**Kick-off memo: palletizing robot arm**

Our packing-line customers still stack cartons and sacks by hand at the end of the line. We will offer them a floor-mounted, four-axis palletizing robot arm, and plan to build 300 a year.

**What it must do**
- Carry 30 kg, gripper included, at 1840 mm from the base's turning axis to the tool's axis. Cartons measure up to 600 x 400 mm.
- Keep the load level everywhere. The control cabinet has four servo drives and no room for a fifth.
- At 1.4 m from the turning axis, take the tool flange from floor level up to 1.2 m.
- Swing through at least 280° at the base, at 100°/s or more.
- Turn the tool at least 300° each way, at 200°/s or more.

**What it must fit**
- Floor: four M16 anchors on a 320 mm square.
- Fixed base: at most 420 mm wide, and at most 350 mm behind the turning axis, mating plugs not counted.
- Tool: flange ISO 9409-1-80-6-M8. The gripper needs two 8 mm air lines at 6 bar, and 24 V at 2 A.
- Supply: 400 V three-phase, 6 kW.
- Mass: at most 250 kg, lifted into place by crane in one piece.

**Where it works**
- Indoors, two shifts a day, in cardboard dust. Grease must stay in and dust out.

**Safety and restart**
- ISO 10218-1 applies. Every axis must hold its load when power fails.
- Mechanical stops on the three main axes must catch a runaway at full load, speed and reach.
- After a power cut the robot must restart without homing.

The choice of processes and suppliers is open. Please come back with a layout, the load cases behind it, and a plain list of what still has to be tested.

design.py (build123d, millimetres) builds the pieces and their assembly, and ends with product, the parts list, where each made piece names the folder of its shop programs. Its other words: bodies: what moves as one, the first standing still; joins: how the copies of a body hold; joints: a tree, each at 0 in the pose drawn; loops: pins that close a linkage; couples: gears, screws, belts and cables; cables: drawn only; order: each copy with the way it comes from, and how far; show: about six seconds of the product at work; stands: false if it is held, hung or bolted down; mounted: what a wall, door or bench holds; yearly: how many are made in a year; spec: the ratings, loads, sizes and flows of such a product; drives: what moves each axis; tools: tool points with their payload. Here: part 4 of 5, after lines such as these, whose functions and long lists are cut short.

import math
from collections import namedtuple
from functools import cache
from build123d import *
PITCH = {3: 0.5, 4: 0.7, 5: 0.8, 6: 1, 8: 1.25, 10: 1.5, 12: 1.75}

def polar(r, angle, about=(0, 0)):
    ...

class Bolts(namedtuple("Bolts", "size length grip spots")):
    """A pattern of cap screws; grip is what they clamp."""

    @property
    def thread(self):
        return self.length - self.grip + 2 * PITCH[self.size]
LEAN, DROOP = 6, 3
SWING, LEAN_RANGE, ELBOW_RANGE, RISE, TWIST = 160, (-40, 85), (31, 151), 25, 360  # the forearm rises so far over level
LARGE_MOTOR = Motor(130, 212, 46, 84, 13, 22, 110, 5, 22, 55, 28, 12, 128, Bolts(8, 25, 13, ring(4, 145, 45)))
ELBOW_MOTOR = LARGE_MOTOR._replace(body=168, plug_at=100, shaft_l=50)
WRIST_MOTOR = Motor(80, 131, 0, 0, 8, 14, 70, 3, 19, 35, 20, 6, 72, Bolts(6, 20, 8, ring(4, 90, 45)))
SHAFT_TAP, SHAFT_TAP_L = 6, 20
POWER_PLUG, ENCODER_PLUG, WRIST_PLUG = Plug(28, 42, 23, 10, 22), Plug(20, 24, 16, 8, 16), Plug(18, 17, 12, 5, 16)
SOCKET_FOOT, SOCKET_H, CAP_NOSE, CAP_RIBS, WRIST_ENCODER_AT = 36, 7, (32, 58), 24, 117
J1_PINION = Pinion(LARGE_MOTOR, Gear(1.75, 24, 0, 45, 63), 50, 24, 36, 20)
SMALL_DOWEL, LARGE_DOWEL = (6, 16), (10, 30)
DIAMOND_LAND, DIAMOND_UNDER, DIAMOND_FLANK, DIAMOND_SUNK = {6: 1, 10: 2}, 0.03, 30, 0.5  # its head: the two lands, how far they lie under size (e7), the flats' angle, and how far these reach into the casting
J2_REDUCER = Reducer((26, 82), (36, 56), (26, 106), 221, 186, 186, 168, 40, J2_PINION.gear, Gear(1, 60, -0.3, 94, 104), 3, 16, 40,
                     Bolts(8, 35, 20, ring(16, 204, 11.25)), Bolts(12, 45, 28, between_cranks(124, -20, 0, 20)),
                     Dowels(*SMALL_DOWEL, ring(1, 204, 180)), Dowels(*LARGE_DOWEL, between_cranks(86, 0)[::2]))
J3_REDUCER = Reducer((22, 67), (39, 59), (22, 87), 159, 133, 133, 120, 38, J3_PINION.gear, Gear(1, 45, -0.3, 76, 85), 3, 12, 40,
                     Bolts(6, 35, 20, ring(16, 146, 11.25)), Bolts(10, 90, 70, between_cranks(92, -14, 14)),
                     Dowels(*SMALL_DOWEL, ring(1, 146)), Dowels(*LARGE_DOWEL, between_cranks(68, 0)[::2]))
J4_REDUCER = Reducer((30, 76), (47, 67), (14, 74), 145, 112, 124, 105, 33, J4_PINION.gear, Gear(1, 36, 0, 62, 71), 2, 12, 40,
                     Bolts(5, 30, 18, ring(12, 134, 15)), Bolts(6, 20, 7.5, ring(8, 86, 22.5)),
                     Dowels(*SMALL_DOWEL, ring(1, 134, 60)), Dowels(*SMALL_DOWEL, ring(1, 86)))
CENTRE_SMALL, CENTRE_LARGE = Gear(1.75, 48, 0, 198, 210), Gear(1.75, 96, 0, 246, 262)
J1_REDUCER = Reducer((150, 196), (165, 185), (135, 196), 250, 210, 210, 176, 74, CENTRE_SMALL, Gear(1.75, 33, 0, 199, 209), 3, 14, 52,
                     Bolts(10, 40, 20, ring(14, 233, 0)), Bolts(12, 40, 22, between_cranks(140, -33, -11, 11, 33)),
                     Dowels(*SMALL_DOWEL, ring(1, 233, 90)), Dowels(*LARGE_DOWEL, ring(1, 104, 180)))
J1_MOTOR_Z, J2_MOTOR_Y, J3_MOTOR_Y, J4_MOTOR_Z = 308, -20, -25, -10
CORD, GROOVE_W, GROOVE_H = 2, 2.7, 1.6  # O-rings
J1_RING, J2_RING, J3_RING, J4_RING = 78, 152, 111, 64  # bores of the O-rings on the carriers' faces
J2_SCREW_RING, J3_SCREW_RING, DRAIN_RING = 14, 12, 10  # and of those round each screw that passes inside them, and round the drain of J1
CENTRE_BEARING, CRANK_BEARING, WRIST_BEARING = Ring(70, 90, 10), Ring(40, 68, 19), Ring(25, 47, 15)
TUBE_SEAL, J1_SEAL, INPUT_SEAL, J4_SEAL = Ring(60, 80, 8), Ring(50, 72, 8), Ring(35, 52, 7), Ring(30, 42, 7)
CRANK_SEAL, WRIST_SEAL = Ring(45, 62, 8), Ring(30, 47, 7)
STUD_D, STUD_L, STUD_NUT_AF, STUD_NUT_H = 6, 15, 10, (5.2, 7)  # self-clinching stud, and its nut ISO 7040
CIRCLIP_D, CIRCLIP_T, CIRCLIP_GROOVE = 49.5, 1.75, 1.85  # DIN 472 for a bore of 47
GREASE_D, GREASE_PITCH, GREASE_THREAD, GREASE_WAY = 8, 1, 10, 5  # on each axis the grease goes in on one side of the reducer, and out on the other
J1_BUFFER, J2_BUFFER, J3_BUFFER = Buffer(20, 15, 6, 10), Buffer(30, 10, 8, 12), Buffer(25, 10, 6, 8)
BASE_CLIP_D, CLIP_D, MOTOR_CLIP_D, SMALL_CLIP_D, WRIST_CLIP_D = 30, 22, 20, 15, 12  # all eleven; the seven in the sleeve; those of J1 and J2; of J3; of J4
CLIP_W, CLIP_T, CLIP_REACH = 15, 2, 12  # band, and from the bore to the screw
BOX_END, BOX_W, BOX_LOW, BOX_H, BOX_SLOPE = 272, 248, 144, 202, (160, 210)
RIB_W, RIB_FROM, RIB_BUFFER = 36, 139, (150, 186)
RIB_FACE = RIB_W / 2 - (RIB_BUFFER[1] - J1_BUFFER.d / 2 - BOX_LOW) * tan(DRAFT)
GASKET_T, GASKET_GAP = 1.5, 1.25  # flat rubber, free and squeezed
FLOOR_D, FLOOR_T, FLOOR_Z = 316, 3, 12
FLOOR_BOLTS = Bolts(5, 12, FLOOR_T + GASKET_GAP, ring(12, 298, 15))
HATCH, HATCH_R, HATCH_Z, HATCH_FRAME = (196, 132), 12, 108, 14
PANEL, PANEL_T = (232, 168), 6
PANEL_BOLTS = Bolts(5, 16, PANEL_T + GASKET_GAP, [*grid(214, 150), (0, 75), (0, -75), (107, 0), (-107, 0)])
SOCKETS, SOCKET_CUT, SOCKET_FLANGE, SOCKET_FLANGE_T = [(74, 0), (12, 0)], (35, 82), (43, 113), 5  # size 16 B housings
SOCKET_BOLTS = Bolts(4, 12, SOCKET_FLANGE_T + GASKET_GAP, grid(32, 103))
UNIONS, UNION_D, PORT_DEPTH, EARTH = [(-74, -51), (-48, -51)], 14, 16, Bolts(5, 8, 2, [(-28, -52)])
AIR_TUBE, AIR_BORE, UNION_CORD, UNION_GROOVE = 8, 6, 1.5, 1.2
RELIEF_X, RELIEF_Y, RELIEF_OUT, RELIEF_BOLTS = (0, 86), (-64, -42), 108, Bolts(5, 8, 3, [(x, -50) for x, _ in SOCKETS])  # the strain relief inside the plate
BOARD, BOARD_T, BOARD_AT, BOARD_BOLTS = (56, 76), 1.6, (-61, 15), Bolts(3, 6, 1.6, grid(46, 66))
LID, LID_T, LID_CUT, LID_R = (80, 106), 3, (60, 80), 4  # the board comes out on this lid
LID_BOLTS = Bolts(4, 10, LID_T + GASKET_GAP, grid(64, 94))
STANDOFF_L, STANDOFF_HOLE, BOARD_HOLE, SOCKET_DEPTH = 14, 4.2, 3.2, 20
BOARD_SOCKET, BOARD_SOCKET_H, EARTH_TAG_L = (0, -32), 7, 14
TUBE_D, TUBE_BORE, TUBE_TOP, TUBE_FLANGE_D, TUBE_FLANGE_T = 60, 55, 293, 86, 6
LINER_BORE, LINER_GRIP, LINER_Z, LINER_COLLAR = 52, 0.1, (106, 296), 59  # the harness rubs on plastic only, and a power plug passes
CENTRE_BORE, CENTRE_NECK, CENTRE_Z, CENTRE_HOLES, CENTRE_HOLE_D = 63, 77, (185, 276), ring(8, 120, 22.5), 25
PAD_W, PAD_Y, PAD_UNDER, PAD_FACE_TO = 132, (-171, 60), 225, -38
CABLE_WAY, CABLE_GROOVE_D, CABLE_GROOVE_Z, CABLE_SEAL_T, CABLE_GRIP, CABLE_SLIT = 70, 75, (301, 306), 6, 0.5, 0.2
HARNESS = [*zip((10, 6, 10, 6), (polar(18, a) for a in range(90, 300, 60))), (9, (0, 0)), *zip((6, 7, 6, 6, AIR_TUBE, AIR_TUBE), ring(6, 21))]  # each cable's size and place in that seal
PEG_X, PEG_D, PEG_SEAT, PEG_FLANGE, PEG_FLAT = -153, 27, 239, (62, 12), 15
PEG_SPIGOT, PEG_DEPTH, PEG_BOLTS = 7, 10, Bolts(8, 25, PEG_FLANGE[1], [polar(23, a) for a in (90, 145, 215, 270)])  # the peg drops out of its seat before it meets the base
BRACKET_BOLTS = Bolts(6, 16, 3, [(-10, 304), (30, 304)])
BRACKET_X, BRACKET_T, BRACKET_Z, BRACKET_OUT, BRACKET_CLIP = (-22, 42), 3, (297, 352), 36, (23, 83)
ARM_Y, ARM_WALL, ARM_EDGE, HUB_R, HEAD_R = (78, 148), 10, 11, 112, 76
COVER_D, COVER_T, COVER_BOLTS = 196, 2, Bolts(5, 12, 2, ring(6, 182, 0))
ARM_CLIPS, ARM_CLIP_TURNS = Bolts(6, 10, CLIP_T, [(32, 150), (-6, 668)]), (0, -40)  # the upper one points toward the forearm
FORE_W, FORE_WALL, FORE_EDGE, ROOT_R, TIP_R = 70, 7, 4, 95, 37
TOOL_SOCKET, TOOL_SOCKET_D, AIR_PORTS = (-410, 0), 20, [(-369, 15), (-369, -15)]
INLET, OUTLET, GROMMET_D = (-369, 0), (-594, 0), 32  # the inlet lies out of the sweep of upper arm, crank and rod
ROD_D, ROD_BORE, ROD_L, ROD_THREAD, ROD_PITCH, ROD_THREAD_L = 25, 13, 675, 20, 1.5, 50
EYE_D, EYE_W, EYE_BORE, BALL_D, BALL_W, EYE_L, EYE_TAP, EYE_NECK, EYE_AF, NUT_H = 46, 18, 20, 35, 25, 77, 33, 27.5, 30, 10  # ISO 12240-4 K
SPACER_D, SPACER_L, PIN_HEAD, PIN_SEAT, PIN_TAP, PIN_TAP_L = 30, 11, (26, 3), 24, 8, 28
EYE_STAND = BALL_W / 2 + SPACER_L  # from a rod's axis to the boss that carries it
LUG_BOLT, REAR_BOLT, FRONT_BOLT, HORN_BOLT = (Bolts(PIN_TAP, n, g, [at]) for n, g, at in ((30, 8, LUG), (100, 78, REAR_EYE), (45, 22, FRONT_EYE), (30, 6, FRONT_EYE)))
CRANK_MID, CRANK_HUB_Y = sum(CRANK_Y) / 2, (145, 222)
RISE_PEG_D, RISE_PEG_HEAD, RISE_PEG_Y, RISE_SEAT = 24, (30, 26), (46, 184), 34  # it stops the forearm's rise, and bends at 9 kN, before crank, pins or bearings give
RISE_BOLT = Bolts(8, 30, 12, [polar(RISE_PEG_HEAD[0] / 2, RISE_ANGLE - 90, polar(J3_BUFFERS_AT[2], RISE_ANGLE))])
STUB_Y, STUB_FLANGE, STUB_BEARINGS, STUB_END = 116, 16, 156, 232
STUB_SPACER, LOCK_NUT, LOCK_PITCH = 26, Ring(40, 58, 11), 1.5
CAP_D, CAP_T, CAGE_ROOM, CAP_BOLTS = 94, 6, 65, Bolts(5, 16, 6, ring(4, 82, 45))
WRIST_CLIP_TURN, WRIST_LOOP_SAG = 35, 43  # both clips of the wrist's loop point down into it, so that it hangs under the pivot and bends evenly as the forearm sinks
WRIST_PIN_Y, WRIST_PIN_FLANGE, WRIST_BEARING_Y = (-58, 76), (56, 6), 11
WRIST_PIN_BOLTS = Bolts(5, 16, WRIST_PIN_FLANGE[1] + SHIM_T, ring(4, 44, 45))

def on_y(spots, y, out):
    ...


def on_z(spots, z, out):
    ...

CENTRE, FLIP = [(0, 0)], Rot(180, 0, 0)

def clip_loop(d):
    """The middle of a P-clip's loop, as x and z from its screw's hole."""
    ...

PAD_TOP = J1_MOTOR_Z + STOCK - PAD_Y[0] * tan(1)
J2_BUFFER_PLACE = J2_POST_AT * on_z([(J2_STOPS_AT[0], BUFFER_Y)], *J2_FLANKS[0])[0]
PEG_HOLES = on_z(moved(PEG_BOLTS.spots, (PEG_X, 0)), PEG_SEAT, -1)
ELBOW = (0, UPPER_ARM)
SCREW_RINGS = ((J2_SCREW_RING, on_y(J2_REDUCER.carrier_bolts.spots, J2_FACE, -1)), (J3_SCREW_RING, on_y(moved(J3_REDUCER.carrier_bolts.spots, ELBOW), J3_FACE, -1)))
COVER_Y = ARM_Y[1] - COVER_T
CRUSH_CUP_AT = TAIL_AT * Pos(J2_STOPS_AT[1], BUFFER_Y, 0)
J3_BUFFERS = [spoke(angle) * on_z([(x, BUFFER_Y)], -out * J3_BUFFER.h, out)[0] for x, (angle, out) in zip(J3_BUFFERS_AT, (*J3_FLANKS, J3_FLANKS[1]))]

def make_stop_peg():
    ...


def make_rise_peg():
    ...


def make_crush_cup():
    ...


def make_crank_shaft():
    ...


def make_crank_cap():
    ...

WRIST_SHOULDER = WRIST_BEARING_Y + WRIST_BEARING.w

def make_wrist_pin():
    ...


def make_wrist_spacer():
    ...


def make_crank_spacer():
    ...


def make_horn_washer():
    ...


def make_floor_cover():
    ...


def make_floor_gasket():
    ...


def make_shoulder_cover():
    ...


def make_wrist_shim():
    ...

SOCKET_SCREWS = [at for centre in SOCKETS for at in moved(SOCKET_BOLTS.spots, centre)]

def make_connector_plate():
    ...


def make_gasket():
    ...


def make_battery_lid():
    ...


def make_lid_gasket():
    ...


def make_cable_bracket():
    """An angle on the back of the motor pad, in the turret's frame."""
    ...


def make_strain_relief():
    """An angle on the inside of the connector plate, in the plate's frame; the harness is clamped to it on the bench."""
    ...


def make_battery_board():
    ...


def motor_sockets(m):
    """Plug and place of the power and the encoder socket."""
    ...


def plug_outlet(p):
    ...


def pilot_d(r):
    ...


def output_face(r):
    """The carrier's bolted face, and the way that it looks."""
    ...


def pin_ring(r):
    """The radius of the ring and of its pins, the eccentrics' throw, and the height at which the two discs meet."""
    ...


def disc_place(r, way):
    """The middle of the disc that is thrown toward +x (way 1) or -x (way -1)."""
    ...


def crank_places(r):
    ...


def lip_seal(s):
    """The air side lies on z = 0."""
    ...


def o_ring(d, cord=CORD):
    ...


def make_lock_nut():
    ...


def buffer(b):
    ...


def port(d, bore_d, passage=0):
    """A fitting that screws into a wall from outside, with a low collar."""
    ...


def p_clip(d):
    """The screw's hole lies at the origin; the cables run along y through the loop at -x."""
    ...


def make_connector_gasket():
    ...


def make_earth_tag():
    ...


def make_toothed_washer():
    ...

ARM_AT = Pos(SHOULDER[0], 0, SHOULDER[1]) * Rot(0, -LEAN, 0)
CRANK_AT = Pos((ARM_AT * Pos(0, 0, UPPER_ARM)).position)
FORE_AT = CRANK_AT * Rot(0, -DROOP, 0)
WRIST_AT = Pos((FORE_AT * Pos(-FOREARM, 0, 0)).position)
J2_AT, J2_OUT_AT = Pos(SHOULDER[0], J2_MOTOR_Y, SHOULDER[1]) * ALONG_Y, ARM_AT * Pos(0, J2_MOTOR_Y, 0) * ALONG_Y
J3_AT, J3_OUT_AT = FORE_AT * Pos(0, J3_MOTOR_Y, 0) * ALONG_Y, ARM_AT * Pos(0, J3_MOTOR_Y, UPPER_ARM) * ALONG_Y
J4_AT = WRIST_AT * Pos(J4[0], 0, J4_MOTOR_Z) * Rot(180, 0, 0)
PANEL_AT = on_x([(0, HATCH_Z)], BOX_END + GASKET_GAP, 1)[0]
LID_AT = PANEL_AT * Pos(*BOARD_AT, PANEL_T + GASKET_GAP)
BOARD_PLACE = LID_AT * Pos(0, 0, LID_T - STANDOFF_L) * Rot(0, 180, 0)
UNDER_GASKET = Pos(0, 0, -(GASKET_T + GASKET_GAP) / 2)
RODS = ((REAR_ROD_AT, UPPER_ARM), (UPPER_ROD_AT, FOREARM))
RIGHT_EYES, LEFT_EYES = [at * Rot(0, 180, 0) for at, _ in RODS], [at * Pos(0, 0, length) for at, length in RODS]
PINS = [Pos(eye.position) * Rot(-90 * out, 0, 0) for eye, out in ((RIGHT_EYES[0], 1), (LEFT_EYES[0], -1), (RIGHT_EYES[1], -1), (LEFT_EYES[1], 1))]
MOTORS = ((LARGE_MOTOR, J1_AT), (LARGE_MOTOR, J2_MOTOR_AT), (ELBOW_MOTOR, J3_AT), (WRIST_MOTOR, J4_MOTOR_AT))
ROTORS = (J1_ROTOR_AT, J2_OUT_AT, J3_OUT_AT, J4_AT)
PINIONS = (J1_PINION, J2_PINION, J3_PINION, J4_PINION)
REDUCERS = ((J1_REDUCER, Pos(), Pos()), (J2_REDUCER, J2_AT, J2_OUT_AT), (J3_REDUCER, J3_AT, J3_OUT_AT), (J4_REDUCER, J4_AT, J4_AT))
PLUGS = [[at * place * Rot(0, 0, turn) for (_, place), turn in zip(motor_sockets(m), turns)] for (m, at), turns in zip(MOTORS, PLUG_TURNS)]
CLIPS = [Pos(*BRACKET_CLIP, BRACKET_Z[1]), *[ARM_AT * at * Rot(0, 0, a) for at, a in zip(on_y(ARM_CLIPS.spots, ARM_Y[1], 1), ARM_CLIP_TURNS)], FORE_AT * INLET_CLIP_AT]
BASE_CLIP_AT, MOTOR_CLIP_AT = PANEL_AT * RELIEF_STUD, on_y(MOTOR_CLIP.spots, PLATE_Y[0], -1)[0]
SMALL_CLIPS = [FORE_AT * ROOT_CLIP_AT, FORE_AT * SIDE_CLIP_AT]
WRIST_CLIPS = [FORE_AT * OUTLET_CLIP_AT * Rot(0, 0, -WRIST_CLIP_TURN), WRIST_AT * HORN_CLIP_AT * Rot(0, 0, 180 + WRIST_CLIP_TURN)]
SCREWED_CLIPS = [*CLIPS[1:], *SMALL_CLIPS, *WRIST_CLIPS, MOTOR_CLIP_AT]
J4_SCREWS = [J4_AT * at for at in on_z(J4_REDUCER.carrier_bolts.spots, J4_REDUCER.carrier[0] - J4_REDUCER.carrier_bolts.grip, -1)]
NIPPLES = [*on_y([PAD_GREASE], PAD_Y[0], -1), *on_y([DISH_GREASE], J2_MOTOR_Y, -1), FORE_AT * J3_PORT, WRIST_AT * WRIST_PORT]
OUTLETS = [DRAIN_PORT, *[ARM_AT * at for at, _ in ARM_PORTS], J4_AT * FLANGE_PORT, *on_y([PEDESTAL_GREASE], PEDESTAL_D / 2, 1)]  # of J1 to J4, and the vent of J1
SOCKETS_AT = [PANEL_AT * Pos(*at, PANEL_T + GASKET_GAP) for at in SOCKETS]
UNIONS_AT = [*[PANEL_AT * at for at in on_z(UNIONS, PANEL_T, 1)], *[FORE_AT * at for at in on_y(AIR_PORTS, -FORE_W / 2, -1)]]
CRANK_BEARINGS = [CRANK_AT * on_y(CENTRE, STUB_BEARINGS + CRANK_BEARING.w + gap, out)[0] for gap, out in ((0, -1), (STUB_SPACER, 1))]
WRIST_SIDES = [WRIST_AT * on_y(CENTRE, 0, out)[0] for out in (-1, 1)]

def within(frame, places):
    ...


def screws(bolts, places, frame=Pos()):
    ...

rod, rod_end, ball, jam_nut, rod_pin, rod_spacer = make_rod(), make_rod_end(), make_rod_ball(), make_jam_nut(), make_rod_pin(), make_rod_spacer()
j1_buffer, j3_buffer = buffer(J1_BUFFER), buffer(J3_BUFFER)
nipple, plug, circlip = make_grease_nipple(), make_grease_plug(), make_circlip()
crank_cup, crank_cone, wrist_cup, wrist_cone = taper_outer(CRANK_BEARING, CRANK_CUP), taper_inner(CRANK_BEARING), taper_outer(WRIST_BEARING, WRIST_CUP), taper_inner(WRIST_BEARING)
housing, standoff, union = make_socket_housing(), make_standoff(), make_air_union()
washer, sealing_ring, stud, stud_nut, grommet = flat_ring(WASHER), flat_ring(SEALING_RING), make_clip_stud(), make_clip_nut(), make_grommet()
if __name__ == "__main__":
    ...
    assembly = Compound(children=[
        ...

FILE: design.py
        Pos(PEG_X, 0, PEG_SEAT) * make_stop_peg(),  # Stop peg-1
        *screws(PEG_BOLTS, [at * Pos(0, 0, PEG_BOLTS.grip) for at in PEG_HOLES]),  # Peg screw
        *[at * j1_buffer for out in (-1, 1) for at in on_y([RIB_BUFFER], out * RIB_FACE, out)],  # J1 buffer
        J2_BUFFER_PLACE * buffer(J2_BUFFER),  # J2 buffer-1
        ARM_AT * CRUSH_CUP_AT * make_crush_cup(),  # Crush cup-1
        *[FORE_AT * at * j3_buffer for at in J3_BUFFERS],  # J3 buffer
        CRANK_AT * on_y(RISE_BOLT.spots, RISE_PEG_Y[0], 1)[0] * make_rise_peg(),  # Rise peg-1
        *screws(RISE_BOLT, on_y(RISE_BOLT.spots, RISE_PEG_Y[1] + RISE_BOLT.grip, 1), CRANK_AT),  # Rise peg screw
        *[at * nipple for at in NIPPLES],  # Grease nipple
        *[at * plug for at in OUTLETS],  # Grease plug
        ARM_AT * on_y(CENTRE, COVER_Y, 1)[0] * make_shoulder_cover(),  # Shoulder cover-1
        *screws(COVER_BOLTS, on_y(COVER_BOLTS.spots, ARM_Y[1], 1), ARM_AT),  # Cover screw
        ARM_AT * on_y([ELBOW], STUB_Y, 1)[0] * make_crank_shaft(),  # Crank shaft-1
        CRANK_AT * on_y(CENTRE, STUB_BEARINGS - CRANK_SEAL.w - 1, 1)[0] * lip_seal(CRANK_SEAL),  # Crank seal-1
        *[at * crank_cup for at in CRANK_BEARINGS],  # Crank bearing outer ring
        *[at * crank_cone for at in CRANK_BEARINGS],  # Crank bearing inner ring
        CRANK_BEARINGS[0] * FLIP * make_crank_spacer(),  # Crank spacer-1
        CRANK_BEARINGS[1] * Pos(0, 0, CRANK_BEARING.w) * make_lock_nut(),  # Lock nut-1
        CRANK_AT * on_y(CENTRE, CRANK_HUB_Y[1], 1)[0] * make_crank_cap(),  # Crank cap-1
        *screws(CAP_BOLTS, on_y(CAP_BOLTS.spots, CRANK_HUB_Y[1] + CAP_T, 1), CRANK_AT),  # Cap screw
        WRIST_SIDES[1] * make_wrist_pin(),  # Wrist pin-1
        WRIST_SIDES[1] * Pos(0, 0, WRIST_PIN_Y[1]) * make_wrist_shim(),  # Wrist shim-1
        *screws(WRIST_PIN_BOLTS, on_z(WRIST_PIN_BOLTS.spots, WRIST_PIN_Y[1] + WRIST_PIN_BOLTS.grip, 1), WRIST_SIDES[1]),  # Wrist pin screw
        WRIST_SIDES[0] * Pos(0, 0, WRIST_SHOULDER) * make_wrist_spacer(),  # Wrist spacer-1
        *[at * Pos(0, 0, WRIST_BEARING_Y - CIRCLIP_T) * circlip for at in WRIST_SIDES],  # Circlip
        *[at * Pos(0, 0, WRIST_BEARING_Y) * wrist_cup for at in WRIST_SIDES],  # Wrist bearing outer ring
        *[at * Pos(0, 0, WRIST_BEARING_Y) * wrist_cone for at in WRIST_SIDES],  # Wrist bearing inner ring
        *[at * Pos(0, 0, FORE_W / 2 - 1) * FLIP * lip_seal(WRIST_SEAL) for at in WRIST_SIDES],  # Wrist seal
        *[at * Pos(0, 0, (length - ROD_L) / 2) * rod for at, length in RODS],  # Rod
        *[at * rod_end for at in RIGHT_EYES],  # Right rod end
        *[at * rod_end for at in LEFT_EYES],  # Left rod end
        *[at * ball for at in RIGHT_EYES],  # Right rod end ball
        *[at * ball for at in LEFT_EYES],  # Left rod end ball
        *[at * Pos(0, 0, -EYE_L - NUT_H) * jam_nut for at in RIGHT_EYES],  # Right jam nut
        *[at * Pos(0, 0, -EYE_L - NUT_H) * jam_nut for at in LEFT_EYES],  # Left jam nut
        *[at * Pos(0, 0, BALL_W / 2) * rod_pin for at in PINS],  # Rod pin
        *[at * Pos(0, 0, -EYE_STAND) * rod_spacer for at in PINS],  # Rod spacer

        *screws(LUG_BOLT, on_z(CENTRE, -EYE_STAND - PIN_SEAT - LUG_BOLT.grip, -1), PINS[0]),  # Lug pin screw
        *screws(REAR_BOLT, on_z(CENTRE, -EYE_STAND - PIN_SEAT - REAR_BOLT.grip, -1), PINS[1]),  # Rear pin screw
        *screws(FRONT_BOLT, on_z(CENTRE, -EYE_STAND - PIN_SEAT - FRONT_BOLT.grip, -1), PINS[2]),  # Front pin screw
        *screws(HORN_BOLT, on_z(CENTRE, -EYE_STAND - PIN_SEAT - HORN_BOLT.grip, -1), PINS[3]),  # Horn pin screw
        PINS[3] * Pos(0, 0, -EYE_STAND - PIN_SEAT - HORN_BOLT.grip) * make_horn_washer(),  # Horn washer-1
        Pos(0, 0, FLOOR_Z) * UNDER_GASKET * make_floor_gasket(),  # Floor gasket-1
        Pos(0, 0, FLOOR_Z - FLOOR_BOLTS.grip) * make_floor_cover(),  # Floor cover-1
        *screws(FLOOR_BOLTS, on_z(FLOOR_BOLTS.spots, FLOOR_Z - FLOOR_BOLTS.grip, -1)),  # Floor screw
        PANEL_AT * UNDER_GASKET * make_gasket(),  # Gasket-1
        PANEL_AT * make_connector_plate(),  # Connector plate-1
        *screws(PANEL_BOLTS, on_z(PANEL_BOLTS.spots, PANEL_T, 1), PANEL_AT),  # Plate screw
        SOCKETS_AT[0] * housing,  # Power connector-1
        SOCKETS_AT[1] * housing,  # Signal connector-1
        *[at * UNDER_GASKET * make_connector_gasket() for at in SOCKETS_AT],  # Connector gasket
        *screws(SOCKET_BOLTS, on_z(SOCKET_SCREWS, PANEL_T + SOCKET_BOLTS.grip, 1), PANEL_AT),  # Connector screw
        *[at * union for at in UNIONS_AT],  # Air union
        *[at * Pos(0, 0, UNION_GROOVE / 2) * o_ring(UNION_D, UNION_CORD) for at in UNIONS_AT],  # Union O-ring
        FORE_AT * on_y([TOOL_SOCKET], -FORE_W / 2, -1)[0] * port(TOOL_SOCKET_D, 14),  # Tool socket-1
        PANEL_AT * on_z(EARTH.spots, 0, -1)[0] * make_toothed_washer(),  # Toothed washer-1
        PANEL_AT * on_z(EARTH.spots, -EARTH.grip / 2, -1)[0] * make_earth_tag(),  # Earth tag-1
        *screws(EARTH, on_z(EARTH.spots, -EARTH.grip, -1), PANEL_AT),  # Earth screw
        LID_AT * UNDER_GASKET * make_lid_gasket(),  # Lid gasket-1
        LID_AT * make_battery_lid(),  # Battery lid-1
        *screws(LID_BOLTS, on_z(LID_BOLTS.spots, LID_T, 1), LID_AT),  # Lid screw
        *[at * standoff for at in within(LID_AT, on_z(BOARD_BOLTS.spots, LID_T, -1))],  # Standoff
        BOARD_PLACE * make_battery_board(),  # Battery board-1
        *screws(BOARD_BOLTS, on_z(BOARD_BOLTS.spots, BOARD_T, 1), BOARD_PLACE),  # Board screw
        make_cable_bracket(),  # Cable bracket-1
        *screws(BRACKET_BOLTS, on_y(BRACKET_BOLTS.spots, PAD_Y[1] + BRACKET_T, 1)),  # Bracket screw
        PANEL_AT * make_strain_relief(),  # Strain relief-1
        *screws(RELIEF_BOLTS, on_z(RELIEF_BOLTS.spots, -BRACKET_T, -1), PANEL_AT),  # Relief screw
        BASE_CLIP_AT * p_clip(BASE_CLIP_D),  # Base cable clip-1
        *[at * p_clip(CLIP_D) for at in CLIPS],  # Cable clip
        *[at * p_clip(SMALL_CLIP_D) for at in SMALL_CLIPS],  # Small cable clip
        *[at * p_clip(WRIST_CLIP_D) for at in WRIST_CLIPS],  # Wrist cable clip
        MOTOR_CLIP_AT * p_clip(MOTOR_CLIP_D),  # Motor cable clip-1
        *screws(ARM_CLIPS, [at * Pos(0, 0, CLIP_T) for at in SCREWED_CLIPS]),  # Clip screw
        *[at * Pos(0, 0, -BRACKET_T) * stud for at in (BASE_CLIP_AT, CLIPS[0])],  # Clip stud
        *[at * Pos(0, 0, CLIP_T) * stud_nut for at in (BASE_CLIP_AT, CLIPS[0])],  # Clip nut
        *[at * grommet for at in within(FORE_AT, on_y([INLET, OUTLET], FORE_W / 2, 1))],  # Grommet
    ])


# ---- Harness. A way is a list of (body, point, direction); the cables of a bundle lie side by side along it
def way(body, frame, *points):
    return [(body, (frame * Pos(at)).position, ((frame * Pos(heading)).position - frame.position).normalized()) for at, heading in points]


def beside(route, a, b):
    """The route of a cable that lies a and b off the middle of its bundle."""
    across, last, out = Vector(0, 1, 0), route[0][2], []
    for body, at, heading in route:
        if (normal := last.cross(heading)).length > 1e-6:
            across = across.rotate(Axis((0, 0, 0), normal), last.get_angle(heading))
        out.append((body, at + across * a + heading.cross(across) * b, heading))
        last = heading
    return out


def back(route):
    return [(body, at, -heading) for body, at, heading in reversed(route)]


def from_plate(y, z, depth):
    return way("base", Pos(BOX_END + GASKET_GAP + PANEL_T - depth, y, HATCH_Z + z), ((0, 0, 0), (-1, 0, 0)))


def into_plug(body, axis, k):
    plug = motor_sockets(MOTORS[axis][0])[k][0]
    return way(body, PLUGS[axis][k] * plug_outlet(plug), ((0, 0, 0), (0, 0, -1)))


def into_port(at):
    return way("forearm", FORE_AT, ((at[0], PORT_DEPTH - FORE_W / 2, at[1]), (0, -1, 0)))


def in_clip(body, at, d, out=1, off=(0, 0)):
    """Through the loop of a clip, along its y or against it, and so far off its middle."""
    x, z = clip_loop(d)
    return way(body, at, *[((x + off[0], out * y, z + off[1]), (0, out, 0)) for y in (-CLIP_W / 2, CLIP_W / 2)])


# From the seal, which turns with J1, the harness hangs through the liner and lies in a free coil in the base: 1.2 m of it share the twist, 135 degrees a metre
COIL_R, COIL_Z, COIL_BEND = 130, 56, 50
COIL = way("base", Pos(), ((0, 0, TUBE_TOP - 40), (0, 0, -1)), ((0, 0, LINER_Z[0]), (0, 0, -1)), ((COIL_BEND, 0, COIL_Z), (1, 0, 0)), ((102, -36, COIL_Z), (0.4, -1, 0)),
           *[((*polar(COIL_R, a), COIL_Z), (*polar(1, a - 90), 0)) for a in range(-50, -261, -42)])
CLAMPED = in_clip("base", BASE_CLIP_AT, BASE_CLIP_D, -1)
TRUNK = way("turret", Pos(), ((0, 0, sum(CABLE_GROOVE_Z) / 2), (0, 0, 1)), ((0, 0, PAD_TOP + 6), (0, 0, 1)))
# From the turret's bracket to the forearm's post, lines 5 to 11 lie packed in a wrap-round braided sleeve, which four clips squeeze, and lines 7 and 8 in a second one over the wrist: each loop has a clip at both ends
SLEEVE_D, WRIST_SLEEVE_D, PACKED = 23, 13, [polar(r, a) for r, a in ((6.5, 180), (8, 0), (1.5, 0), (8, 45), (8, 315), (7, 102), (7, 258))]
SHOULDER_LOOP = (in_clip("turret", CLIPS[0], CLIP_D) + way("turret", Pos(), ((-62, 222, 370), (-1, 0.7, 0.3)))
                 + way("upper arm", ARM_AT, ((26, 216, 4), (-0.4, -0.6, 1))) + in_clip("upper arm", CLIPS[1], CLIP_D, -1))
IN_ARM = (way("upper arm", ARM_AT, ((15, 169, 224), (0.1, 0, 1)), ((17, 142, 294), (0, -0.9, 1)), ((10, 112, 384), (-0.1, 0, 1)), ((10, 110, 460), (0.1, 0, 1)), ((14, 146, 542), (-0.1, 0.7, 1)))
          + in_clip("upper arm", CLIPS[2], CLIP_D, -1))
# The elbow's loop stands out past the bell crank, and is 90 longer than the opened elbow's span
ELBOW_LOOP = (way("upper arm", ARM_AT, ((-136, 242, 764), (-1, 0.8, 0.6)))
              + way("forearm", FORE_AT, ((-310, 260, -4), (-1, -0.7, 0))) + in_clip("forearm", CLIPS[3], CLIP_D))
SLEEVED = SHOULDER_LOOP + IN_ARM + ELBOW_LOOP
BUNCHED = 0.85  # in the base the cables lie closer than in the seal
POWER_Y, SIGNAL_Y = SOCKETS[0][0], SOCKETS[1][0]


def up_plate(off, *points):
    """Through the clip behind the J1 motor, and on over the turret."""
    return in_clip("turret", MOTOR_CLIP_AT, MOTOR_CLIP_D, 1, off) + way("turret", Pos(), *points)


def over_root(aside, *points):
    """Back along the forearm's far face, onto its top, clear of the stops, and on to the J3 motor."""
    return (way("forearm", FORE_AT, ((-340, 42, 21 + aside), (1, -0.2, 0.5))) + in_clip("forearm", SMALL_CLIPS[1], SMALL_CLIP_D, 1, (aside, 0)) + way("forearm", FORE_AT, ((-196, 43 + aside / 2, 84 + aside), (1, -0.4, 0.7)))
            + in_clip("forearm", SMALL_CLIPS[0], SMALL_CLIP_D, -1, (aside, 0)) + way("forearm", FORE_AT, *points))


def in_forearm(x, z):
    return way("forearm", FORE_AT, ((INLET[0] + x, FORE_W / 2, INLET[1] + z), (0, -1, 0)))


def wrist_loop(aside=0):
    """The leads lie side by side along the pivot, so that both bend alike."""
    return (in_clip("forearm", WRIST_CLIPS[0], WRIST_CLIP_D, 1, (0, aside)) + way("wrist", WRIST_AT, ((0, 98 + aside, -WRIST_LOOP_SAG), (-1, -0.05, -0.05)))
            + in_clip("wrist", WRIST_CLIPS[1], WRIST_CLIP_D, -1, (0, aside)))


def to_wrist(up, z):
    """Above the forearm's window, out of its far wall, under the end of the wrist pin, through the horn's clip and round its front edge to a plug at z."""
    return (way("forearm", FORE_AT, ((-440, up, 36 + up), (-1, 0, 0.2)), ((OUTLET[0] + 56, up - 4, 33 + up), (-1, 0, -0.2)), ((OUTLET[0] + up, FORE_W / 2, OUTLET[1] + up), (-0.2, 1, 0.1)))
            + wrist_loop(up) + way("wrist", WRIST_AT, ((-166, 97 + up, 0.8 * z), (-1, 0, z / 120)), ((-197, 64, z), (0, -1, 0))))


def cable(d, finish, route):
    return {"d": d, "finish": finish, "through": [[body, [round(v, 2) for v in at], [round(v, 3) for v in heading]] for body, at, heading in route]}


def harness(k, finish, start, rest):
    """Cable k of the harness: from the connector plate, along the way that it shares with others, to its own end."""
    d, (a, b) = HARNESS[k - 1]
    packed = min(BUNCHED, (BASE_CLIP_D - d) / 2 / max(math.hypot(a, b), 1))
    in_base = beside(COIL, BUNCHED * a, -BUNCHED * b) + beside(COIL + CLAMPED, packed * a, -packed * b)[len(COIL):]
    sleeved = beside(TRUNK + SLEEVED, *PACKED[k - 5])[len(TRUNK):] if k >= 5 else []
    return cable(d, finish, start + back(in_base) + beside(TRUNK, a, b) + sleeved + rest)


BLACK, AIR, SLEEVE = "black rubber", "dark grey plastic", "black plastic"
CABLES = [
    harness(1, BLACK, from_plate(POWER_Y, -9, SOCKET_DEPTH), up_plate((0, 5), ((30, -20, 481), (1, 0, 0)), ((100, -42, 451), (0.4, -1, -0.6))) + into_plug("turret", 0, 0)),
    harness(2, BLACK, from_plate(SIGNAL_Y, 27, SOCKET_DEPTH), up_plate((7, 0), ((30, -24, 520), (1, 0, 0.7))) + into_plug("turret", 0, 1)),
    harness(3, BLACK, from_plate(POWER_Y, -27, SOCKET_DEPTH), up_plate((0, -5), ((-84, -56, 500), (-0.6, -0.8, 0.6))) + into_plug("turret", 1, 0)),
    harness(4, BLACK, from_plate(SIGNAL_Y, 9, SOCKET_DEPTH), up_plate((-7, 0), ((-96, -62, 476), (-0.6, -1, 0.3)), ((-130, -225, 520), (-0.3, -1, 0.2))) + into_plug("turret", 1, 1)),
    harness(5, BLACK, from_plate(POWER_Y, 9, SOCKET_DEPTH), over_root(3, ((40, -14, 97), (1, -0.4, -0.4)), ((104, -66, 14), (0.1, -1, -0.7))) + into_plug("forearm", 2, 0)),
    harness(6, BLACK, from_plate(SIGNAL_Y, -9, SOCKET_DEPTH), over_root(-4.5, ((28, -26, 99), (1, -0.6, -0.3)), ((80, -116, 36), (0, -1, -0.9))) + into_plug("forearm", 2, 1)),
    harness(7, BLACK, from_plate(POWER_Y, 27, SOCKET_DEPTH), in_forearm(-6, 0) + to_wrist(-3, J4_MOTOR_Z + WRIST_MOTOR.plug_at) + into_plug("wrist", 3, 0)),
    harness(8, BLACK, from_plate(SIGNAL_Y, -27, SOCKET_DEPTH), in_forearm(-4, 7) + to_wrist(3, J4_MOTOR_Z + WRIST_ENCODER_AT) + into_plug("wrist", 3, 1)),
    harness(9, BLACK, from_plate(SIGNAL_Y + 10, -18, SOCKET_DEPTH), in_forearm(-6, -7) + into_port(TOOL_SOCKET)),
    harness(10, AIR, from_plate(*UNIONS[0], PORT_DEPTH), in_forearm(2, 7) + into_port(AIR_PORTS[0])),
    harness(11, AIR, from_plate(*UNIONS[1], PORT_DEPTH), in_forearm(2, -7) + into_port(AIR_PORTS[1])),
    cable(3, BLACK, way("base", BOARD_PLACE, ((*BOARD_SOCKET, BOARD_T + BOARD_SOCKET_H), (0, 0, 1))) + way("base", PANEL_AT, ((-28, 20, -80), (1, 0, 0)))  # a loop, so that the lid comes away
          + back(from_plate(SIGNAL_Y - 10, -18, SOCKET_DEPTH))),
    cable(3.5, "green plastic", from_plate(POWER_Y - 10, -36, SOCKET_DEPTH) + way("base", PANEL_AT, ((22, -56, -26), (-1, 0, 0)))
          + way("base", PANEL_AT * on_z(EARTH.spots, 0, -1)[0], ((EARTH_TAG_L - 2, 0, EARTH.grip + 1), (-0.3, 0, -1)))),
    cable(SLEEVE_D, SLEEVE, SLEEVED), cable(WRIST_SLEEVE_D, SLEEVE, wrist_loop()),
]


# ---- The product
YELLOW, MOTOR_BLACK = "#f4d440 paint", "#3c3b38 paint"
IRON, ALUMINIUM, GEAR_STEEL, SHAFT_STEEL = "ductile iron", "aluminium A356", "case-hardening steel 16MnCr5", "alloy steel 42CrMo4"  # the foundry's T6 treatment of the A356 is no step of its own


def copies(name, count):
    return [f"{name}-{k + 1}" for k in range(count)]


def made(name, material, finish):
    return {name: {"folder": name.lower().replace(" ", "_"), "material": material, "finish": finish}}


def bought(name, what, material, finish, grams, threads=()):
    return {name: {"bought": what, "material": material, "finish": finish, "grams": grams, **({"threads": list(threads)} if threads else {})}}


def thread(male, d, pitch, place, length, **hand):
    """A thread that runs down from a place."""
    return {"male": male, "d": d, "pitch": pitch, "from": list(place.position), "to": list((place * Pos(0, 0, -length)).position), **hand}


def tapped_holes(bolts, z, out):
    return [thread(False, bolts.size, PITCH[bolts.size], at, bolts.thread) for at in on_z(bolts.spots, z, out)]


def motor_pieces(name, m, what, grams):
    sockets = [thread(True, p.thread, 1, at * FLIP, p.thread_l) for p, at in motor_sockets(m)]
    return {**bought(name, what, "aluminium", MOTOR_BLACK, round(0.27 * grams), sockets), **bought(f"{name} stator", what, "steel", "copper", round(0.37 * grams)),
            **bought(f"{name} brake", what, "steel", "zinc steel", round(0.12 * grams)), **bought(f"{name} encoder", what, "plastic", "green plastic", round(0.01 * grams)),
            **bought(f"{name} rotor", what, "steel", "ground steel", round(0.23 * grams), [thread(False, SHAFT_TAP, PITCH[SHAFT_TAP], Pos(0, 0, m.shaft_l), SHAFT_TAP_L)])}


def reducer_pieces(axis, r, what, grams, face_bore):
    flange = [thread(False, r.case_bolts.size, PITCH[r.case_bolts.size], at, r.flange[1] - r.flange[0]) for at in on_z(r.case_bolts.spots, r.flange[1], 1)]
    return {**bought(f"{axis} reducer case", what, "steel", "ground steel", round(0.33 * grams), flange if r is J4_REDUCER else ()),
            **bought(f"{axis} reducer carrier", what, "steel", "ground steel", round(0.5 * grams), tapped_holes(r.carrier_bolts, *output_face(r))),
            **{f"{axis} reducer {part}": {"bought": what, "material": "steel", "finish": "ground steel"} for part in ("gear", "disc A", "disc B")},
            f"{axis} case O-ring": {"bought": f"ORING {pilot_d(r) - 2 * CORD}x{CORD}"}, f"{axis} carrier O-ring": {"bought": f"ORING {face_bore}x{CORD}"}}


def bearing_pieces(name, what, outer, inner):
    return {**bought(f"{name} outer ring", what, "bearing steel 100Cr6", "ground steel", outer), **bought(f"{name} inner ring", what, "bearing steel 100Cr6", "ground steel", inner)}


def seal_piece(name, s):
    return bought(name, f"rotary shaft seal {s.bore} x {s.d} x {s.w}, type A, nbr", "rubber", "black rubber", round(s.d * 0.35))


def buffer_piece(name, b, grams):
    return bought(name, f"polyurethane stop buffer {b.d} x {b.h} on an M{b.stud} stud", "rubber", "#f0c83c plastic", grams, [thread(True, b.stud, PITCH[b.stud], Pos(), b.stud_l)])


def dowel_piece(name, size, grams):
    return bought(name, f"hardened dowel pin {size[0]} m6 x {size[1]}, steel, ISO 8734", "hardened steel, 60 HRC", "ground steel", grams)


def diamond_piece(name, size, grams):
    d, length = size
    return bought(name, f"hardened diamond locating pin {d} m6 x {length}, steel, head {d} e7 with lands of {DIAMOND_LAND[d]}", "hardened steel, 60 HRC", "ground steel", grams)


def clip_piece(name, d, grams):
    return bought(name, f"rubber-lined P-clip {d} x {CLIP_W}", "steel", "zinc steel", grams)


def rod_end_pieces(hand):
    what, name = f"female rod end M20 x 1.5, {hand}-hand, bore 20, 42.5 kN", hand.capitalize()
    return {**bought(f"{name} rod end", what, "steel", YELLOW, 286, [thread(False, ROD_THREAD, ROD_PITCH, Pos(0, 0, -EYE_L) * FLIP, EYE_TAP, hand=hand)]),
            **bought(f"{name} rod end ball", what, "bearing steel", "blackened steel", 94),
            **bought(f"{name} jam nut", f"thin nut ISO 8675 M20 x 1.5, {hand}-hand", "steel", YELLOW, 36, [thread(False, ROD_THREAD, ROD_PITCH, FLIP, NUT_H, hand=hand)])}


def plug_piece(name, p, what, grams):
    return bought(name, what, "zinc", MOTOR_BLACK, grams, [thread(False, p.thread, 1, FLIP, p.thread_l)])


# Screws are of class 12.9; the threadlocker in each is not listed as a join
SCREWS = {"Relief screw": RELIEF_BOLTS, "Lid screw": LID_BOLTS, "Motor screw": LARGE_MOTOR.bolts, "Wrist motor screw": WRIST_MOTOR.bolts, "Cover screw": COVER_BOLTS, "Cap screw": CAP_BOLTS, "Wrist pin screw": WRIST_PIN_BOLTS,
          "Lug pin screw": LUG_BOLT, "Rear pin screw": REAR_BOLT, "Front pin screw": FRONT_BOLT, "Horn pin screw": HORN_BOLT, "Floor screw": FLOOR_BOLTS, "Plate screw": PANEL_BOLTS,
          "Connector screw": SOCKET_BOLTS, "Earth screw": EARTH, "Board screw": BOARD_BOLTS, "Bracket screw": BRACKET_BOLTS, "Clip screw": ARM_CLIPS, "Peg screw": PEG_BOLTS, "Rise peg screw": RISE_BOLT}
BRIGHT_SCREWS = ("Motor screw", "Wrist motor screw", "Horn pin screw")
AXES = ("J1", "J2", "J3", "J4")
for axis, (reducer, _, _), drive in zip(AXES, REDUCERS, PINIONS):
    SCREWS |= {f"{axis} case screw": reducer.case_bolts, f"{axis} carrier screw": reducer.carrier_bolts, f"{axis} pinion screw": Bolts(SHAFT_TAP, drive.screw, 0, CENTRE)}
J1_UNIT = "hollow cycloidal reducer, RV-100C class, 36.75 to 1, 980 N m, with main bearings"
PIECES = {
    **made("Base", IRON, YELLOW), **made("Turret", IRON, YELLOW), **made("Bell crank", IRON, YELLOW),
    **made("Upper arm", ALUMINIUM, YELLOW), **made("Forearm", ALUMINIUM, YELLOW), **made("Wrist housing", ALUMINIUM, YELLOW),
    **made("J1 pinion", GEAR_STEEL, "ground steel"), **made("J2 pinion", GEAR_STEEL, "ground steel"), **made("J3 pinion", GEAR_STEEL, "ground steel"), **made("J4 pinion", GEAR_STEEL, "ground steel"),
    **made("Centre gear", GEAR_STEEL, "ground steel"), **made("Cable tube", "steel C45", "steel"), **made("Stop peg", "steel C45", YELLOW),
    **made("Crank shaft", SHAFT_STEEL, "blackened steel"), **made("Crank spacer", "steel C45", "steel"), **made("Crank cap", "aluminium 6061-T6", YELLOW),
    **made("Wrist pin", SHAFT_STEEL, "blackened steel"), **made("Wrist spacer", "steel C45", "steel"), **made("Tool flange", "steel C45", "nickel"),
    **made("Rod", "structural steel S355", YELLOW), **made("Rod pin", SHAFT_STEEL, "blackened steel"), **made("Rod spacer", "steel C45", YELLOW),
    **made("Floor cover", "mild steel S235", "zinc steel"), **made("Shoulder cover", "mild steel S235", YELLOW), **made("Connector plate", "mild steel S235", "zinc steel"),
    **made("Cable bracket", "mild steel S235", YELLOW), **made("Gasket", "rubber NBR", "black rubber"), **made("Battery board", "FR4", "green"),
    **made("Battery lid", "mild steel S235", "zinc steel"), **made("Lid gasket", "rubber NBR", "black rubber"), **made("Floor gasket", "rubber NBR", "black rubber"),
    **made("Cable seal", "rubber NBR", "black rubber"), **made("Wrist shim", "steel DC01", "steel"),
    **made("Cable liner", "acetal (POM)", "white plastic"), **made("Clamp ring", "structural steel S355", "blackened steel"), **made("Strain relief", "mild steel S235", "zinc steel"),
    **made("Crush cup", "aluminium 6063-T6", "aluminium"), **made("Rise peg", "structural steel S355", YELLOW), **made("Horn washer", "steel C45", YELLOW),
    **motor_pieces("Large motor", LARGE_MOTOR, "AC servo motor 130 frame, 400 V 3 kW, 9.55 N m, 3000 rpm, with thermal protector, 24 V brake and 17-bit absolute encoder", 12500),
    **motor_pieces("Elbow motor", ELBOW_MOTOR, "AC servo motor 130 frame, 400 V 2 kW, 6.4 N m, 3000 rpm, with thermal protector, 24 V brake and 17-bit absolute encoder", 9500),
    **motor_pieces("Wrist motor", WRIST_MOTOR, "AC servo motor 80 frame, 400 V 750 W, 2.39 N m, 3000 rpm, with thermal protector, 24 V brake and 17-bit absolute encoder", 2900),
    **reducer_pieces("J1", J1_REDUCER, J1_UNIT, 19500, J1_RING), **bearing_pieces("J1 reducer bearing", J1_UNIT, 60, 75),
    **reducer_pieces("J2", J2_REDUCER, "cycloidal reducer, RV-125N class, 161 to 1, 1225 N m, with main bearings", 13900, J2_RING),
    **reducer_pieces("J3", J3_REDUCER, "cycloidal reducer, RV-42N class, 121 to 1, 412 N m, with main bearings", 6300, J3_RING),
    **reducer_pieces("J4", J4_REDUCER, "cycloidal reducer, RV-20E class, 80 to 1 at the case, 167 N m, with main bearings", 4700, J4_RING),
    **bearing_pieces("Centre bearing", "ball bearing 6814 C3, 70 x 90 x 10", 60, 75),
    **bearing_pieces("Crank bearing", "taper roller bearing 32008, 40 x 68 x 19", 90, 180), **bearing_pieces("Wrist bearing", "taper roller bearing 32005, 25 x 47 x 15", 38, 76),
    **seal_piece("J1 input seal", J1_SEAL), **seal_piece("Input seal", INPUT_SEAL), **seal_piece("J4 input seal", J4_SEAL),
    **seal_piece("Tube seal", TUBE_SEAL), **seal_piece("Crank seal", CRANK_SEAL), **seal_piece("Wrist seal", WRIST_SEAL),
    **rod_end_pieces("right"), **rod_end_pieces("left"),
    **plug_piece("Power plug", POWER_PLUG, "angled keyed M23 servo plug, 6 poles, 630 V 30 A", 120), **plug_piece("Encoder plug", ENCODER_PLUG, "angled keyed M16 encoder plug, 7 poles", 45),
    **plug_piece("Wrist power plug", WRIST_PLUG, "angled M12 servo plug, M-coded, 6 poles, 630 V 8 A", 25), **plug_piece("Wrist encoder plug", WRIST_PLUG, "angled M12 encoder plug, A-coded, 8 poles", 25),
    **bought("Key", "parallel key DIN 6885 A 6 x 6 x 28", "steel C45", "steel", 8), **bought("Short key", "parallel key DIN 6885 A 6 x 6 x 20", "steel C45", "steel", 5),
    **bought("Lock nut", "lock nut KMK 8 with locking screw, M40 x 1.5", "steel", "steel", 100, [thread(False, LOCK_NUT.bore, LOCK_PITCH, FLIP, LOCK_NUT.w)]),
    "Circlip": {"bought": "internal circlip DIN 472 47 x 1.75", "material": "spring steel", "finish": "blackened steel", "grams": 6, "flexible": True},
    **buffer_piece("J1 buffer", J1_BUFFER, 12), **buffer_piece("J2 buffer", J2_BUFFER, 22), **buffer_piece("J3 buffer", J3_BUFFER, 14),
    **diamond_piece("Case dowel", SMALL_DOWEL, 2.7), **dowel_piece("Carrier dowel", LARGE_DOWEL, 18.5), **diamond_piece("Carrier diamond pin", LARGE_DOWEL, 14.6), **diamond_piece("J4 carrier dowel", SMALL_DOWEL, 2.7),
    "Drain O-ring": {"bought": f"ORING {DRAIN_RING}x{CORD}"},
    **bought("Washer", "hardened washer ISO 7089 M6, 300 HV, 6.4 x 12 x 1.6", "steel", "blackened steel", 1), **bought("Sealing ring", "sealing ring DIN 7603 A 6 x 10 x 1", "copper", "copper", 0.4),
    "J2 screw O-ring": {"bought": f"ORING {J2_SCREW_RING}x{CORD}"}, "J3 screw O-ring": {"bought": f"ORING {J3_SCREW_RING}x{CORD}"},
    "Clip stud": {"bought": f"STUD M{STUD_D}x{STUD_L}"}, "Clip nut": {"bought": f"ISO7040 M{STUD_D}"},
    **bought("Grease nipple", "straight cone-head grease nipple, M8 x 1", "zinc steel", "zinc steel", 4, [thread(True, GREASE_D, GREASE_PITCH, Pos(), 5.5)]),
    **bought("Grease plug", "taper screw plug DIN 906 M8x1", "zinc steel", "zinc steel", 2, [thread(True, GREASE_D, GREASE_PITCH, Pos(), 8)]),
    **bought("Power connector", "heavy-duty bulkhead connector, size 16 B with two levers, modular, 500 V: 6 poles of 40 A, 16 of 16 A, and earth", "aluminium", "grey paint", 340),
    **bought("Signal connector", "heavy-duty bulkhead connector, size 16 B with two levers, 40 poles and earth, 250 V 10 A", "aluminium", "grey paint", 300),
    **bought("Air union", "screw-in bulkhead union M14 x 1 for 8 mm air tube, 10 bar", "brass", "black plastic", 18, [thread(True, UNION_D, 1, Pos(), PORT_DEPTH)]),
    **bought("Connector gasket", "flange gasket for a bulkhead housing, size 16 B", "rubber", "black rubber", 4), "Union O-ring": {"bought": f"ORING {UNION_D}x{UNION_CORD}"},
    **bought("Tool socket", "round panel socket M20 x 1.5, 12 poles, 30 V 2 A", "brass", "black plastic", 30, [thread(True, TOOL_SOCKET_D, 1.5, Pos(), PORT_DEPTH)]),
    **bought("Toothed washer", "toothed lock washer DIN 6798 A for M5", "spring steel", "zinc steel", 0.4),
    **bought("Earth tag", "ring terminal M5 for 2.5 mm2", "copper", "tin", 1), "Standoff": {"bought": f"STANDOFF M{BOARD_BOLTS.size}x{STANDOFF_L}"},
    **clip_piece("Base cable clip", BASE_CLIP_D, 21), **clip_piece("Cable clip", CLIP_D, 17), **clip_piece("Motor cable clip", MOTOR_CLIP_D, 15),
    **clip_piece("Small cable clip", SMALL_CLIP_D, 12), **clip_piece("Wrist cable clip", WRIST_CLIP_D, 11),
    **bought("Grommet", "split rubber grommet for a hole of 32 in a wall of 7", "rubber", "black rubber", 5),
    **{name: {"bought": f"ISO4762 M{b.size}x{b.length}", **({"finish": "zinc steel"} if name in BRIGHT_SCREWS else {})} for name, b in SCREWS.items()},
}


def set_of(name):
    return copies(name, len(SCREWS[name].spots))


def motor_case(name, k):
    return [f"{name}{part}-{k}" for part in ("", " stator", " brake", " encoder")]


def rings(name, k):
    return [f"{name} outer ring-{k}", f"{name} inner ring-{k}"]


def rod_parts(k):
    return [f"{name}-{k}" for name in ("Rod", "Right rod end", "Left rod end", "Right jam nut", "Left jam nut")]


def pin_parts(k, ball, screw):
    return [f"Rod pin-{k}", f"Rod spacer-{k}", ball, f"{screw} pin screw-1"]


def case_parts(axis):
    return [f"{axis} reducer case-1", f"{axis} case O-ring-1", f"Case dowel-{AXES.index(axis) + 1}", *set_of(f"{axis} case screw")]


def carrier_parts(axis):
    return [f"{axis} reducer carrier-1", f"{axis} carrier O-ring-1", *CARRIER_DOWELS[axis], *set_of(f"{axis} carrier screw")]


MOTOR_COPIES = (("Large motor", 1), ("Large motor", 2), ("Elbow motor", 1), ("Wrist motor", 1))
KEYS, MOTOR_SCREWS = [*copies("Key", 3), "Short key-1"], [*[copies("Motor screw", 12)[k:k + 4] for k in (0, 4, 8)], set_of("Wrist motor screw")]
PLUG_COPIES = [*[[f"Power plug-{k}", f"Encoder plug-{k}"] for k in (1, 2, 3)], ["Wrist power plug-1", "Wrist encoder plug-1"]]

FIXED = [motor_case(*m) + s + p for m, s, p in zip(MOTOR_COPIES, MOTOR_SCREWS, PLUG_COPIES)]
J2_SCREW_RINGS, J3_SCREW_RINGS, WASHERS = copies("J2 screw O-ring", len(SCREW_RINGS[0][1])), copies("J3 screw O-ring", len(SCREW_RINGS[1][1])), copies("Washer", len(J4_SCREWS))
CARRIER_DOWELS = {"J1": ["Carrier diamond pin-1"], "J2": ["Carrier dowel-1", "Carrier diamond pin-2"], "J3": ["Carrier dowel-2", "Carrier diamond pin-3"], "J4": ["J4 carrier dowel-1"]}
FOREARM_CLIPS = ["Cable clip-4", *copies("Small cable clip", 2), "Wrist cable clip-1"]
ROTOR_COPIES = [f"{name} rotor-{k}" for name, k in MOTOR_COPIES]
BODIES = {
    "base": ["Base-1"],
    "turret": ["Turret-1", *FIXED[0], *FIXED[1], *case_parts("J1"), *case_parts("J2"), "J1 input seal-1", "Input seal-1", "Tube seal-1", "Centre bearing outer ring-1", "Stop peg-1", *set_of("Peg screw"),
               "J2 buffer-1", "Motor cable clip-1", "Clip screw-8", "Cable seal-1", "Clip stud-2", *copies("Grease nipple", 2), "Grease plug-5", *pin_parts(1, "Right rod end ball-1", "Lug"), "Cable bracket-1", *set_of("Bracket screw"), "Cable clip-1", "Clip nut-2"],
    "upper arm": ["Upper arm-1", *carrier_parts("J2"), *carrier_parts("J3"), "Shoulder cover-1", *set_of("Cover screw"), "Crank shaft-1", *copies("Crank bearing inner ring", 2), "Lock nut-1",
                  *J2_SCREW_RINGS, *J3_SCREW_RINGS, "Clamp ring-1", "Grease plug-2", "Grease plug-3", "Cable clip-2", "Cable clip-3", "Clip screw-1", "Clip screw-2", "Crush cup-1"],
    "forearm": ["Forearm-1", *FIXED[2], *case_parts("J3"), "Input seal-2", *copies("J3 buffer", 3), "Grease nipple-3", *copies("Circlip", 2), *copies("Wrist bearing outer ring", 2), *copies("Wrist seal", 2),
                "Air union-3", "Air union-4", "Union O-ring-3", "Union O-ring-4", "Tool socket-1", *copies("Grommet", 2), *FOREARM_CLIPS, *copies("Clip screw", 6)[2:]],
    "wrist": ["Wrist housing-1", *FIXED[3], *carrier_parts("J4"), "J4 input seal-1", "Wrist pin-1", *set_of("Wrist pin screw"), "Wrist spacer-1", *copies("Wrist bearing inner ring", 2), *pin_parts(4, "Left rod end ball-2", "Horn"),
              "Horn washer-1", "Wrist shim-1", "Wrist cable clip-2", "Clip screw-7", "Grease nipple-4", *WASHERS],
    "flange": ["Tool flange-1", *case_parts("J4"), "Grease plug-4"],
    "bell crank": ["Bell crank-1", "Crank seal-1", *copies("Crank bearing outer ring", 2), "Crank spacer-1", "Crank cap-1", *set_of("Cap screw"), *pin_parts(2, "Left rod end ball-1", "Rear"), *pin_parts(3, "Right rod end ball-2", "Front"),
                   "Rise peg-1", "Rise peg screw-1"],
    "rear rod": rod_parts(1), "upper rod": rod_parts(2),
    "centre gear": ["Centre gear-1", "Centre bearing inner ring-1", "J1 reducer bearing inner ring-1"],
    **{f"{axis} rotor": [rotor, key, f"{axis} pinion-1", washer, f"{axis} pinion screw-1"] for axis, rotor, key, washer in zip(AXES, ROTOR_COPIES, KEYS, copies("Sealing ring", 4))},
    **{f"{axis} gear {k + 1}": [f"{axis} reducer gear-{k + 1}"] for axis, (r, _, _) in zip(AXES, REDUCERS) for k in range(r.cranks)},
    **{f"{axis} disc {disc}": [f"{axis} reducer disc {disc}-1"] for axis in AXES for disc in "AB"},
}
UP, DOWN, FAR, NEAR, REAR, FRONT = [0, 0, 1], [0, 0, -1], [0, 1, 0], [0, -1, 0], [1, 0, 0], [-1, 0, 0]


def hinge(name, on, moves, frame, axis, **more):
    return {"name": name, "type": "hinge", "on": on, "moves": moves, "at": list(frame.position), "axis": axis, **more}


def along(frame, heading=(0, 0, 1)):
    return list((frame * Pos(heading)).position - frame.position)


ELBOW_SHOWN = 90 + LEAN - DROOP
TURNS, CARRIERS, HOLDERS = (UP, NEAR, FAR, UP), ("base", "upper arm", "upper arm", "wrist"), ("turret", "turret", "forearm", "wrist")
JOINTS = [
    hinge("J1", "base", "turret", Pos(0, 0, J1_REDUCER.flange[0]), UP, range=[-SWING, SWING]),
    hinge("J2", "turret", "upper arm", J2_AT * Pos(0, 0, J2_REDUCER.flange[1]), NEAR, range=[a - LEAN for a in LEAN_RANGE], after={"J3": 75 - ELBOW_SHOWN}),
    hinge("J3", "upper arm", "forearm", J3_AT * Pos(0, 0, J3_REDUCER.flange[0]), FAR, range=[a - ELBOW_SHOWN for a in ELBOW_RANGE], after={"J2": ELBOW_RANGE[1] - 90 - RISE - LEAN}),
    hinge("wrist pivot", "forearm", "wrist", WRIST_AT, FAR),
    hinge("J4", "wrist", "flange", J4_AT * Pos(0, 0, J4_REDUCER.flange[0]), UP, range=[-TWIST, TWIST]),
    hinge("crank pivot", "upper arm", "bell crank", CRANK_AT * Pos(0, CRANK_MID, 0), FAR),
    hinge("rear rod foot", "turret", "rear rod", PINS[0], FAR),
    hinge("upper rod root", "bell crank", "upper rod", PINS[2], FAR),
    hinge("centre gear", "turret", "centre gear", Pos(0, 0, CENTRE_Z[1] - CENTRE_BEARING.w / 2), UP),
    *[hinge(f"{axis} rotor", holder, f"{axis} rotor", at, turn) for axis, holder, at, turn in zip(AXES, HOLDERS, ROTORS, TURNS)],
    *[hinge(f"{axis} gear {k + 1}", carrier, f"{axis} gear {k + 1}", frame * at * Pos(0, 0, pin_ring(r)[3]), turn)
      for axis, (r, _, frame), carrier, turn in zip(AXES, REDUCERS, CARRIERS, TURNS) for k, at in enumerate(crank_places(r))],
    *[hinge(f"{axis} disc {disc}", f"{axis} gear 1", f"{axis} disc {disc}", frame * crank_places(r)[0] * disc_place(r, way), turn)
      for axis, (r, _, frame), turn in zip(AXES, REDUCERS, TURNS) for disc, way in (("A", 1), ("B", -1))],
]


def first_stage(r):
    return r.pins * r.planet.teeth / r.sun.teeth


COUPLES = [
    *[{"follows": f"{axis} disc {disc}", "drive": axis, "ratio": sign * r.pins, "between": [f"{axis} reducer disc {disc}-1", f"{axis} reducer {output}-1"], "unit": True}
      for axis, (r, _, _), sign, output in zip(AXES, REDUCERS, (-1, 1, -1, -1), ("case", "carrier", "case", "case")) for disc in "AB"],
    *[{"follows": f"{axis} gear {k + 1}", "drive": f"{axis} disc A", "ratio": -1, "between": [f"{axis} reducer gear-{k + 1}", f"{axis} reducer disc A-1"], "unit": True}
      for axis, (r, _, _) in zip(AXES, REDUCERS) for k in range(r.cranks)],
    {"follows": "centre gear", "drive": "J1 gear 1", "ratio": -(first_stage(J1_REDUCER) + 1) / J1_REDUCER.pins, "between": ["Centre gear-1", "J1 reducer gear-1"], "planet": True},
    {"follows": "J1 rotor", "drive": "centre gear", "ratio": -CENTRE_LARGE.teeth / J1_PINION.gear.teeth, "between": ["J1 pinion-1", "Centre gear-1"]},
    *[{"follows": f"{axis} rotor", "drive": f"{axis} gear 1", "ratio": -(first_stage(r) + 1) / r.pins, "between": [f"{axis} pinion-1", f"{axis} reducer gear-1"], "planet": True}
      for axis, r in (("J2", J2_REDUCER), ("J3", J3_REDUCER))],
    {"follows": "J4 rotor", "drive": "J4 gear 1", "ratio": -first_stage(J4_REDUCER) / J4_REDUCER.pins, "between": ["J4 pinion-1", "J4 reducer gear-1"]},
]


def step(what, source=None, travel=0):
    return {"put": [what] if isinstance(what, str) else what, **({"from": source, "travel": travel} if source else {})}


def group(name, *steps):
    return {"group": name, "steps": list(steps)}


def motor_steps(k):
    axis, at, rotor = AXES[k], MOTORS[k][1], ROTORS[k]
    out = along(at, (0, 0, -1))
    return [group(f"{axis} motor", step([*motor_case(*MOTOR_COPIES[k]), ROTOR_COPIES[k]]), step(KEYS[k], along(rotor, (1, 0, 0)), 80),
                  step(f"{axis} pinion-1", along(at), 70), step(f"Sealing ring-{k + 1}", along(at), 10), step(f"{axis} pinion screw-1", along(at), 80)),
            step(f"@{axis} motor", out, 320 if k == 0 else 200), step(MOTOR_SCREWS[k], out, 300), step(PLUG_COPIES[k], along(at, (1, 0, 0)), 30)]


def reducer_group(k, *more):
    axis, (r, frame, _) = AXES[k], REDUCERS[k]
    out = output_face(r)[1]
    return group(f"{axis} reducer", step([f"{axis} reducer case-1", f"{axis} reducer carrier-1", *copies(f"{axis} reducer gear", r.cranks), f"{axis} reducer disc A-1", f"{axis} reducer disc B-1", *more]),
                 step(f"{axis} case O-ring-1", along(frame, (0, 0, -out)), 40), step(f"{axis} carrier O-ring-1", along(frame, (0, 0, out)), 20))


def rod_group(k):
    down, up = along(RODS[k - 1][0], (0, 0, -1)), along(RODS[k - 1][0])
    return group(f"rod {k}", step(f"Rod-{k}"), step(f"Right jam nut-{k}", down, 50), step(f"Left jam nut-{k}", up, 50),
                 step([f"Right rod end-{k}", f"Right rod end ball-{k}"], down, 40), step([f"Left rod end-{k}", f"Left rod end ball-{k}"], up, 40))


def pin_steps(k, aside, *behind):
    return [step(f"Rod spacer-{k}", aside, 60), step(f"Rod pin-{k}", along(PINS[k - 1]), 70), *[step(name, along(PINS[k - 1], (0, 0, -1)), 130) for name in behind]]


def clip_steps(k, clip):
    return [step(clip, along(SCREWED_CLIPS[k - 1]), 30), step(f"Clip screw-{k}", along(SCREWED_CLIPS[k - 1]), 40)]


def grease_steps(name, places, *numbers):
    return [step(f"Grease {name}-{k}", along(places[k - 1]), 20) for k in numbers]


# Each lead is finished and tested on the bench, with its plug on one end and crimp contacts on the other. The contacts go down the liner and snap into the connectors' inserts, so one lead can be changed alone;
# the leads are then laid into the slit seal, the split grommets, the wrap-round sleeve and the clips. That is no step of its own
# The turret is lifted by two eye bolts, and so is the folded robot, whose centre of mass then lies between them; the base stands on an open trestle until its floor is shut
ORDER = [
    step("Base-1"), step("J1 buffer-1", NEAR, 120), step("J1 buffer-2", FAR, 120), step(["Drain O-ring-1", *CARRIER_DOWELS["J1"]], UP, 30), *grease_steps("plug", OUTLETS, 1),
    group("tube", step("Cable tube-1"), step("Cable liner-1", UP, 200)), step("@tube", UP, 90),
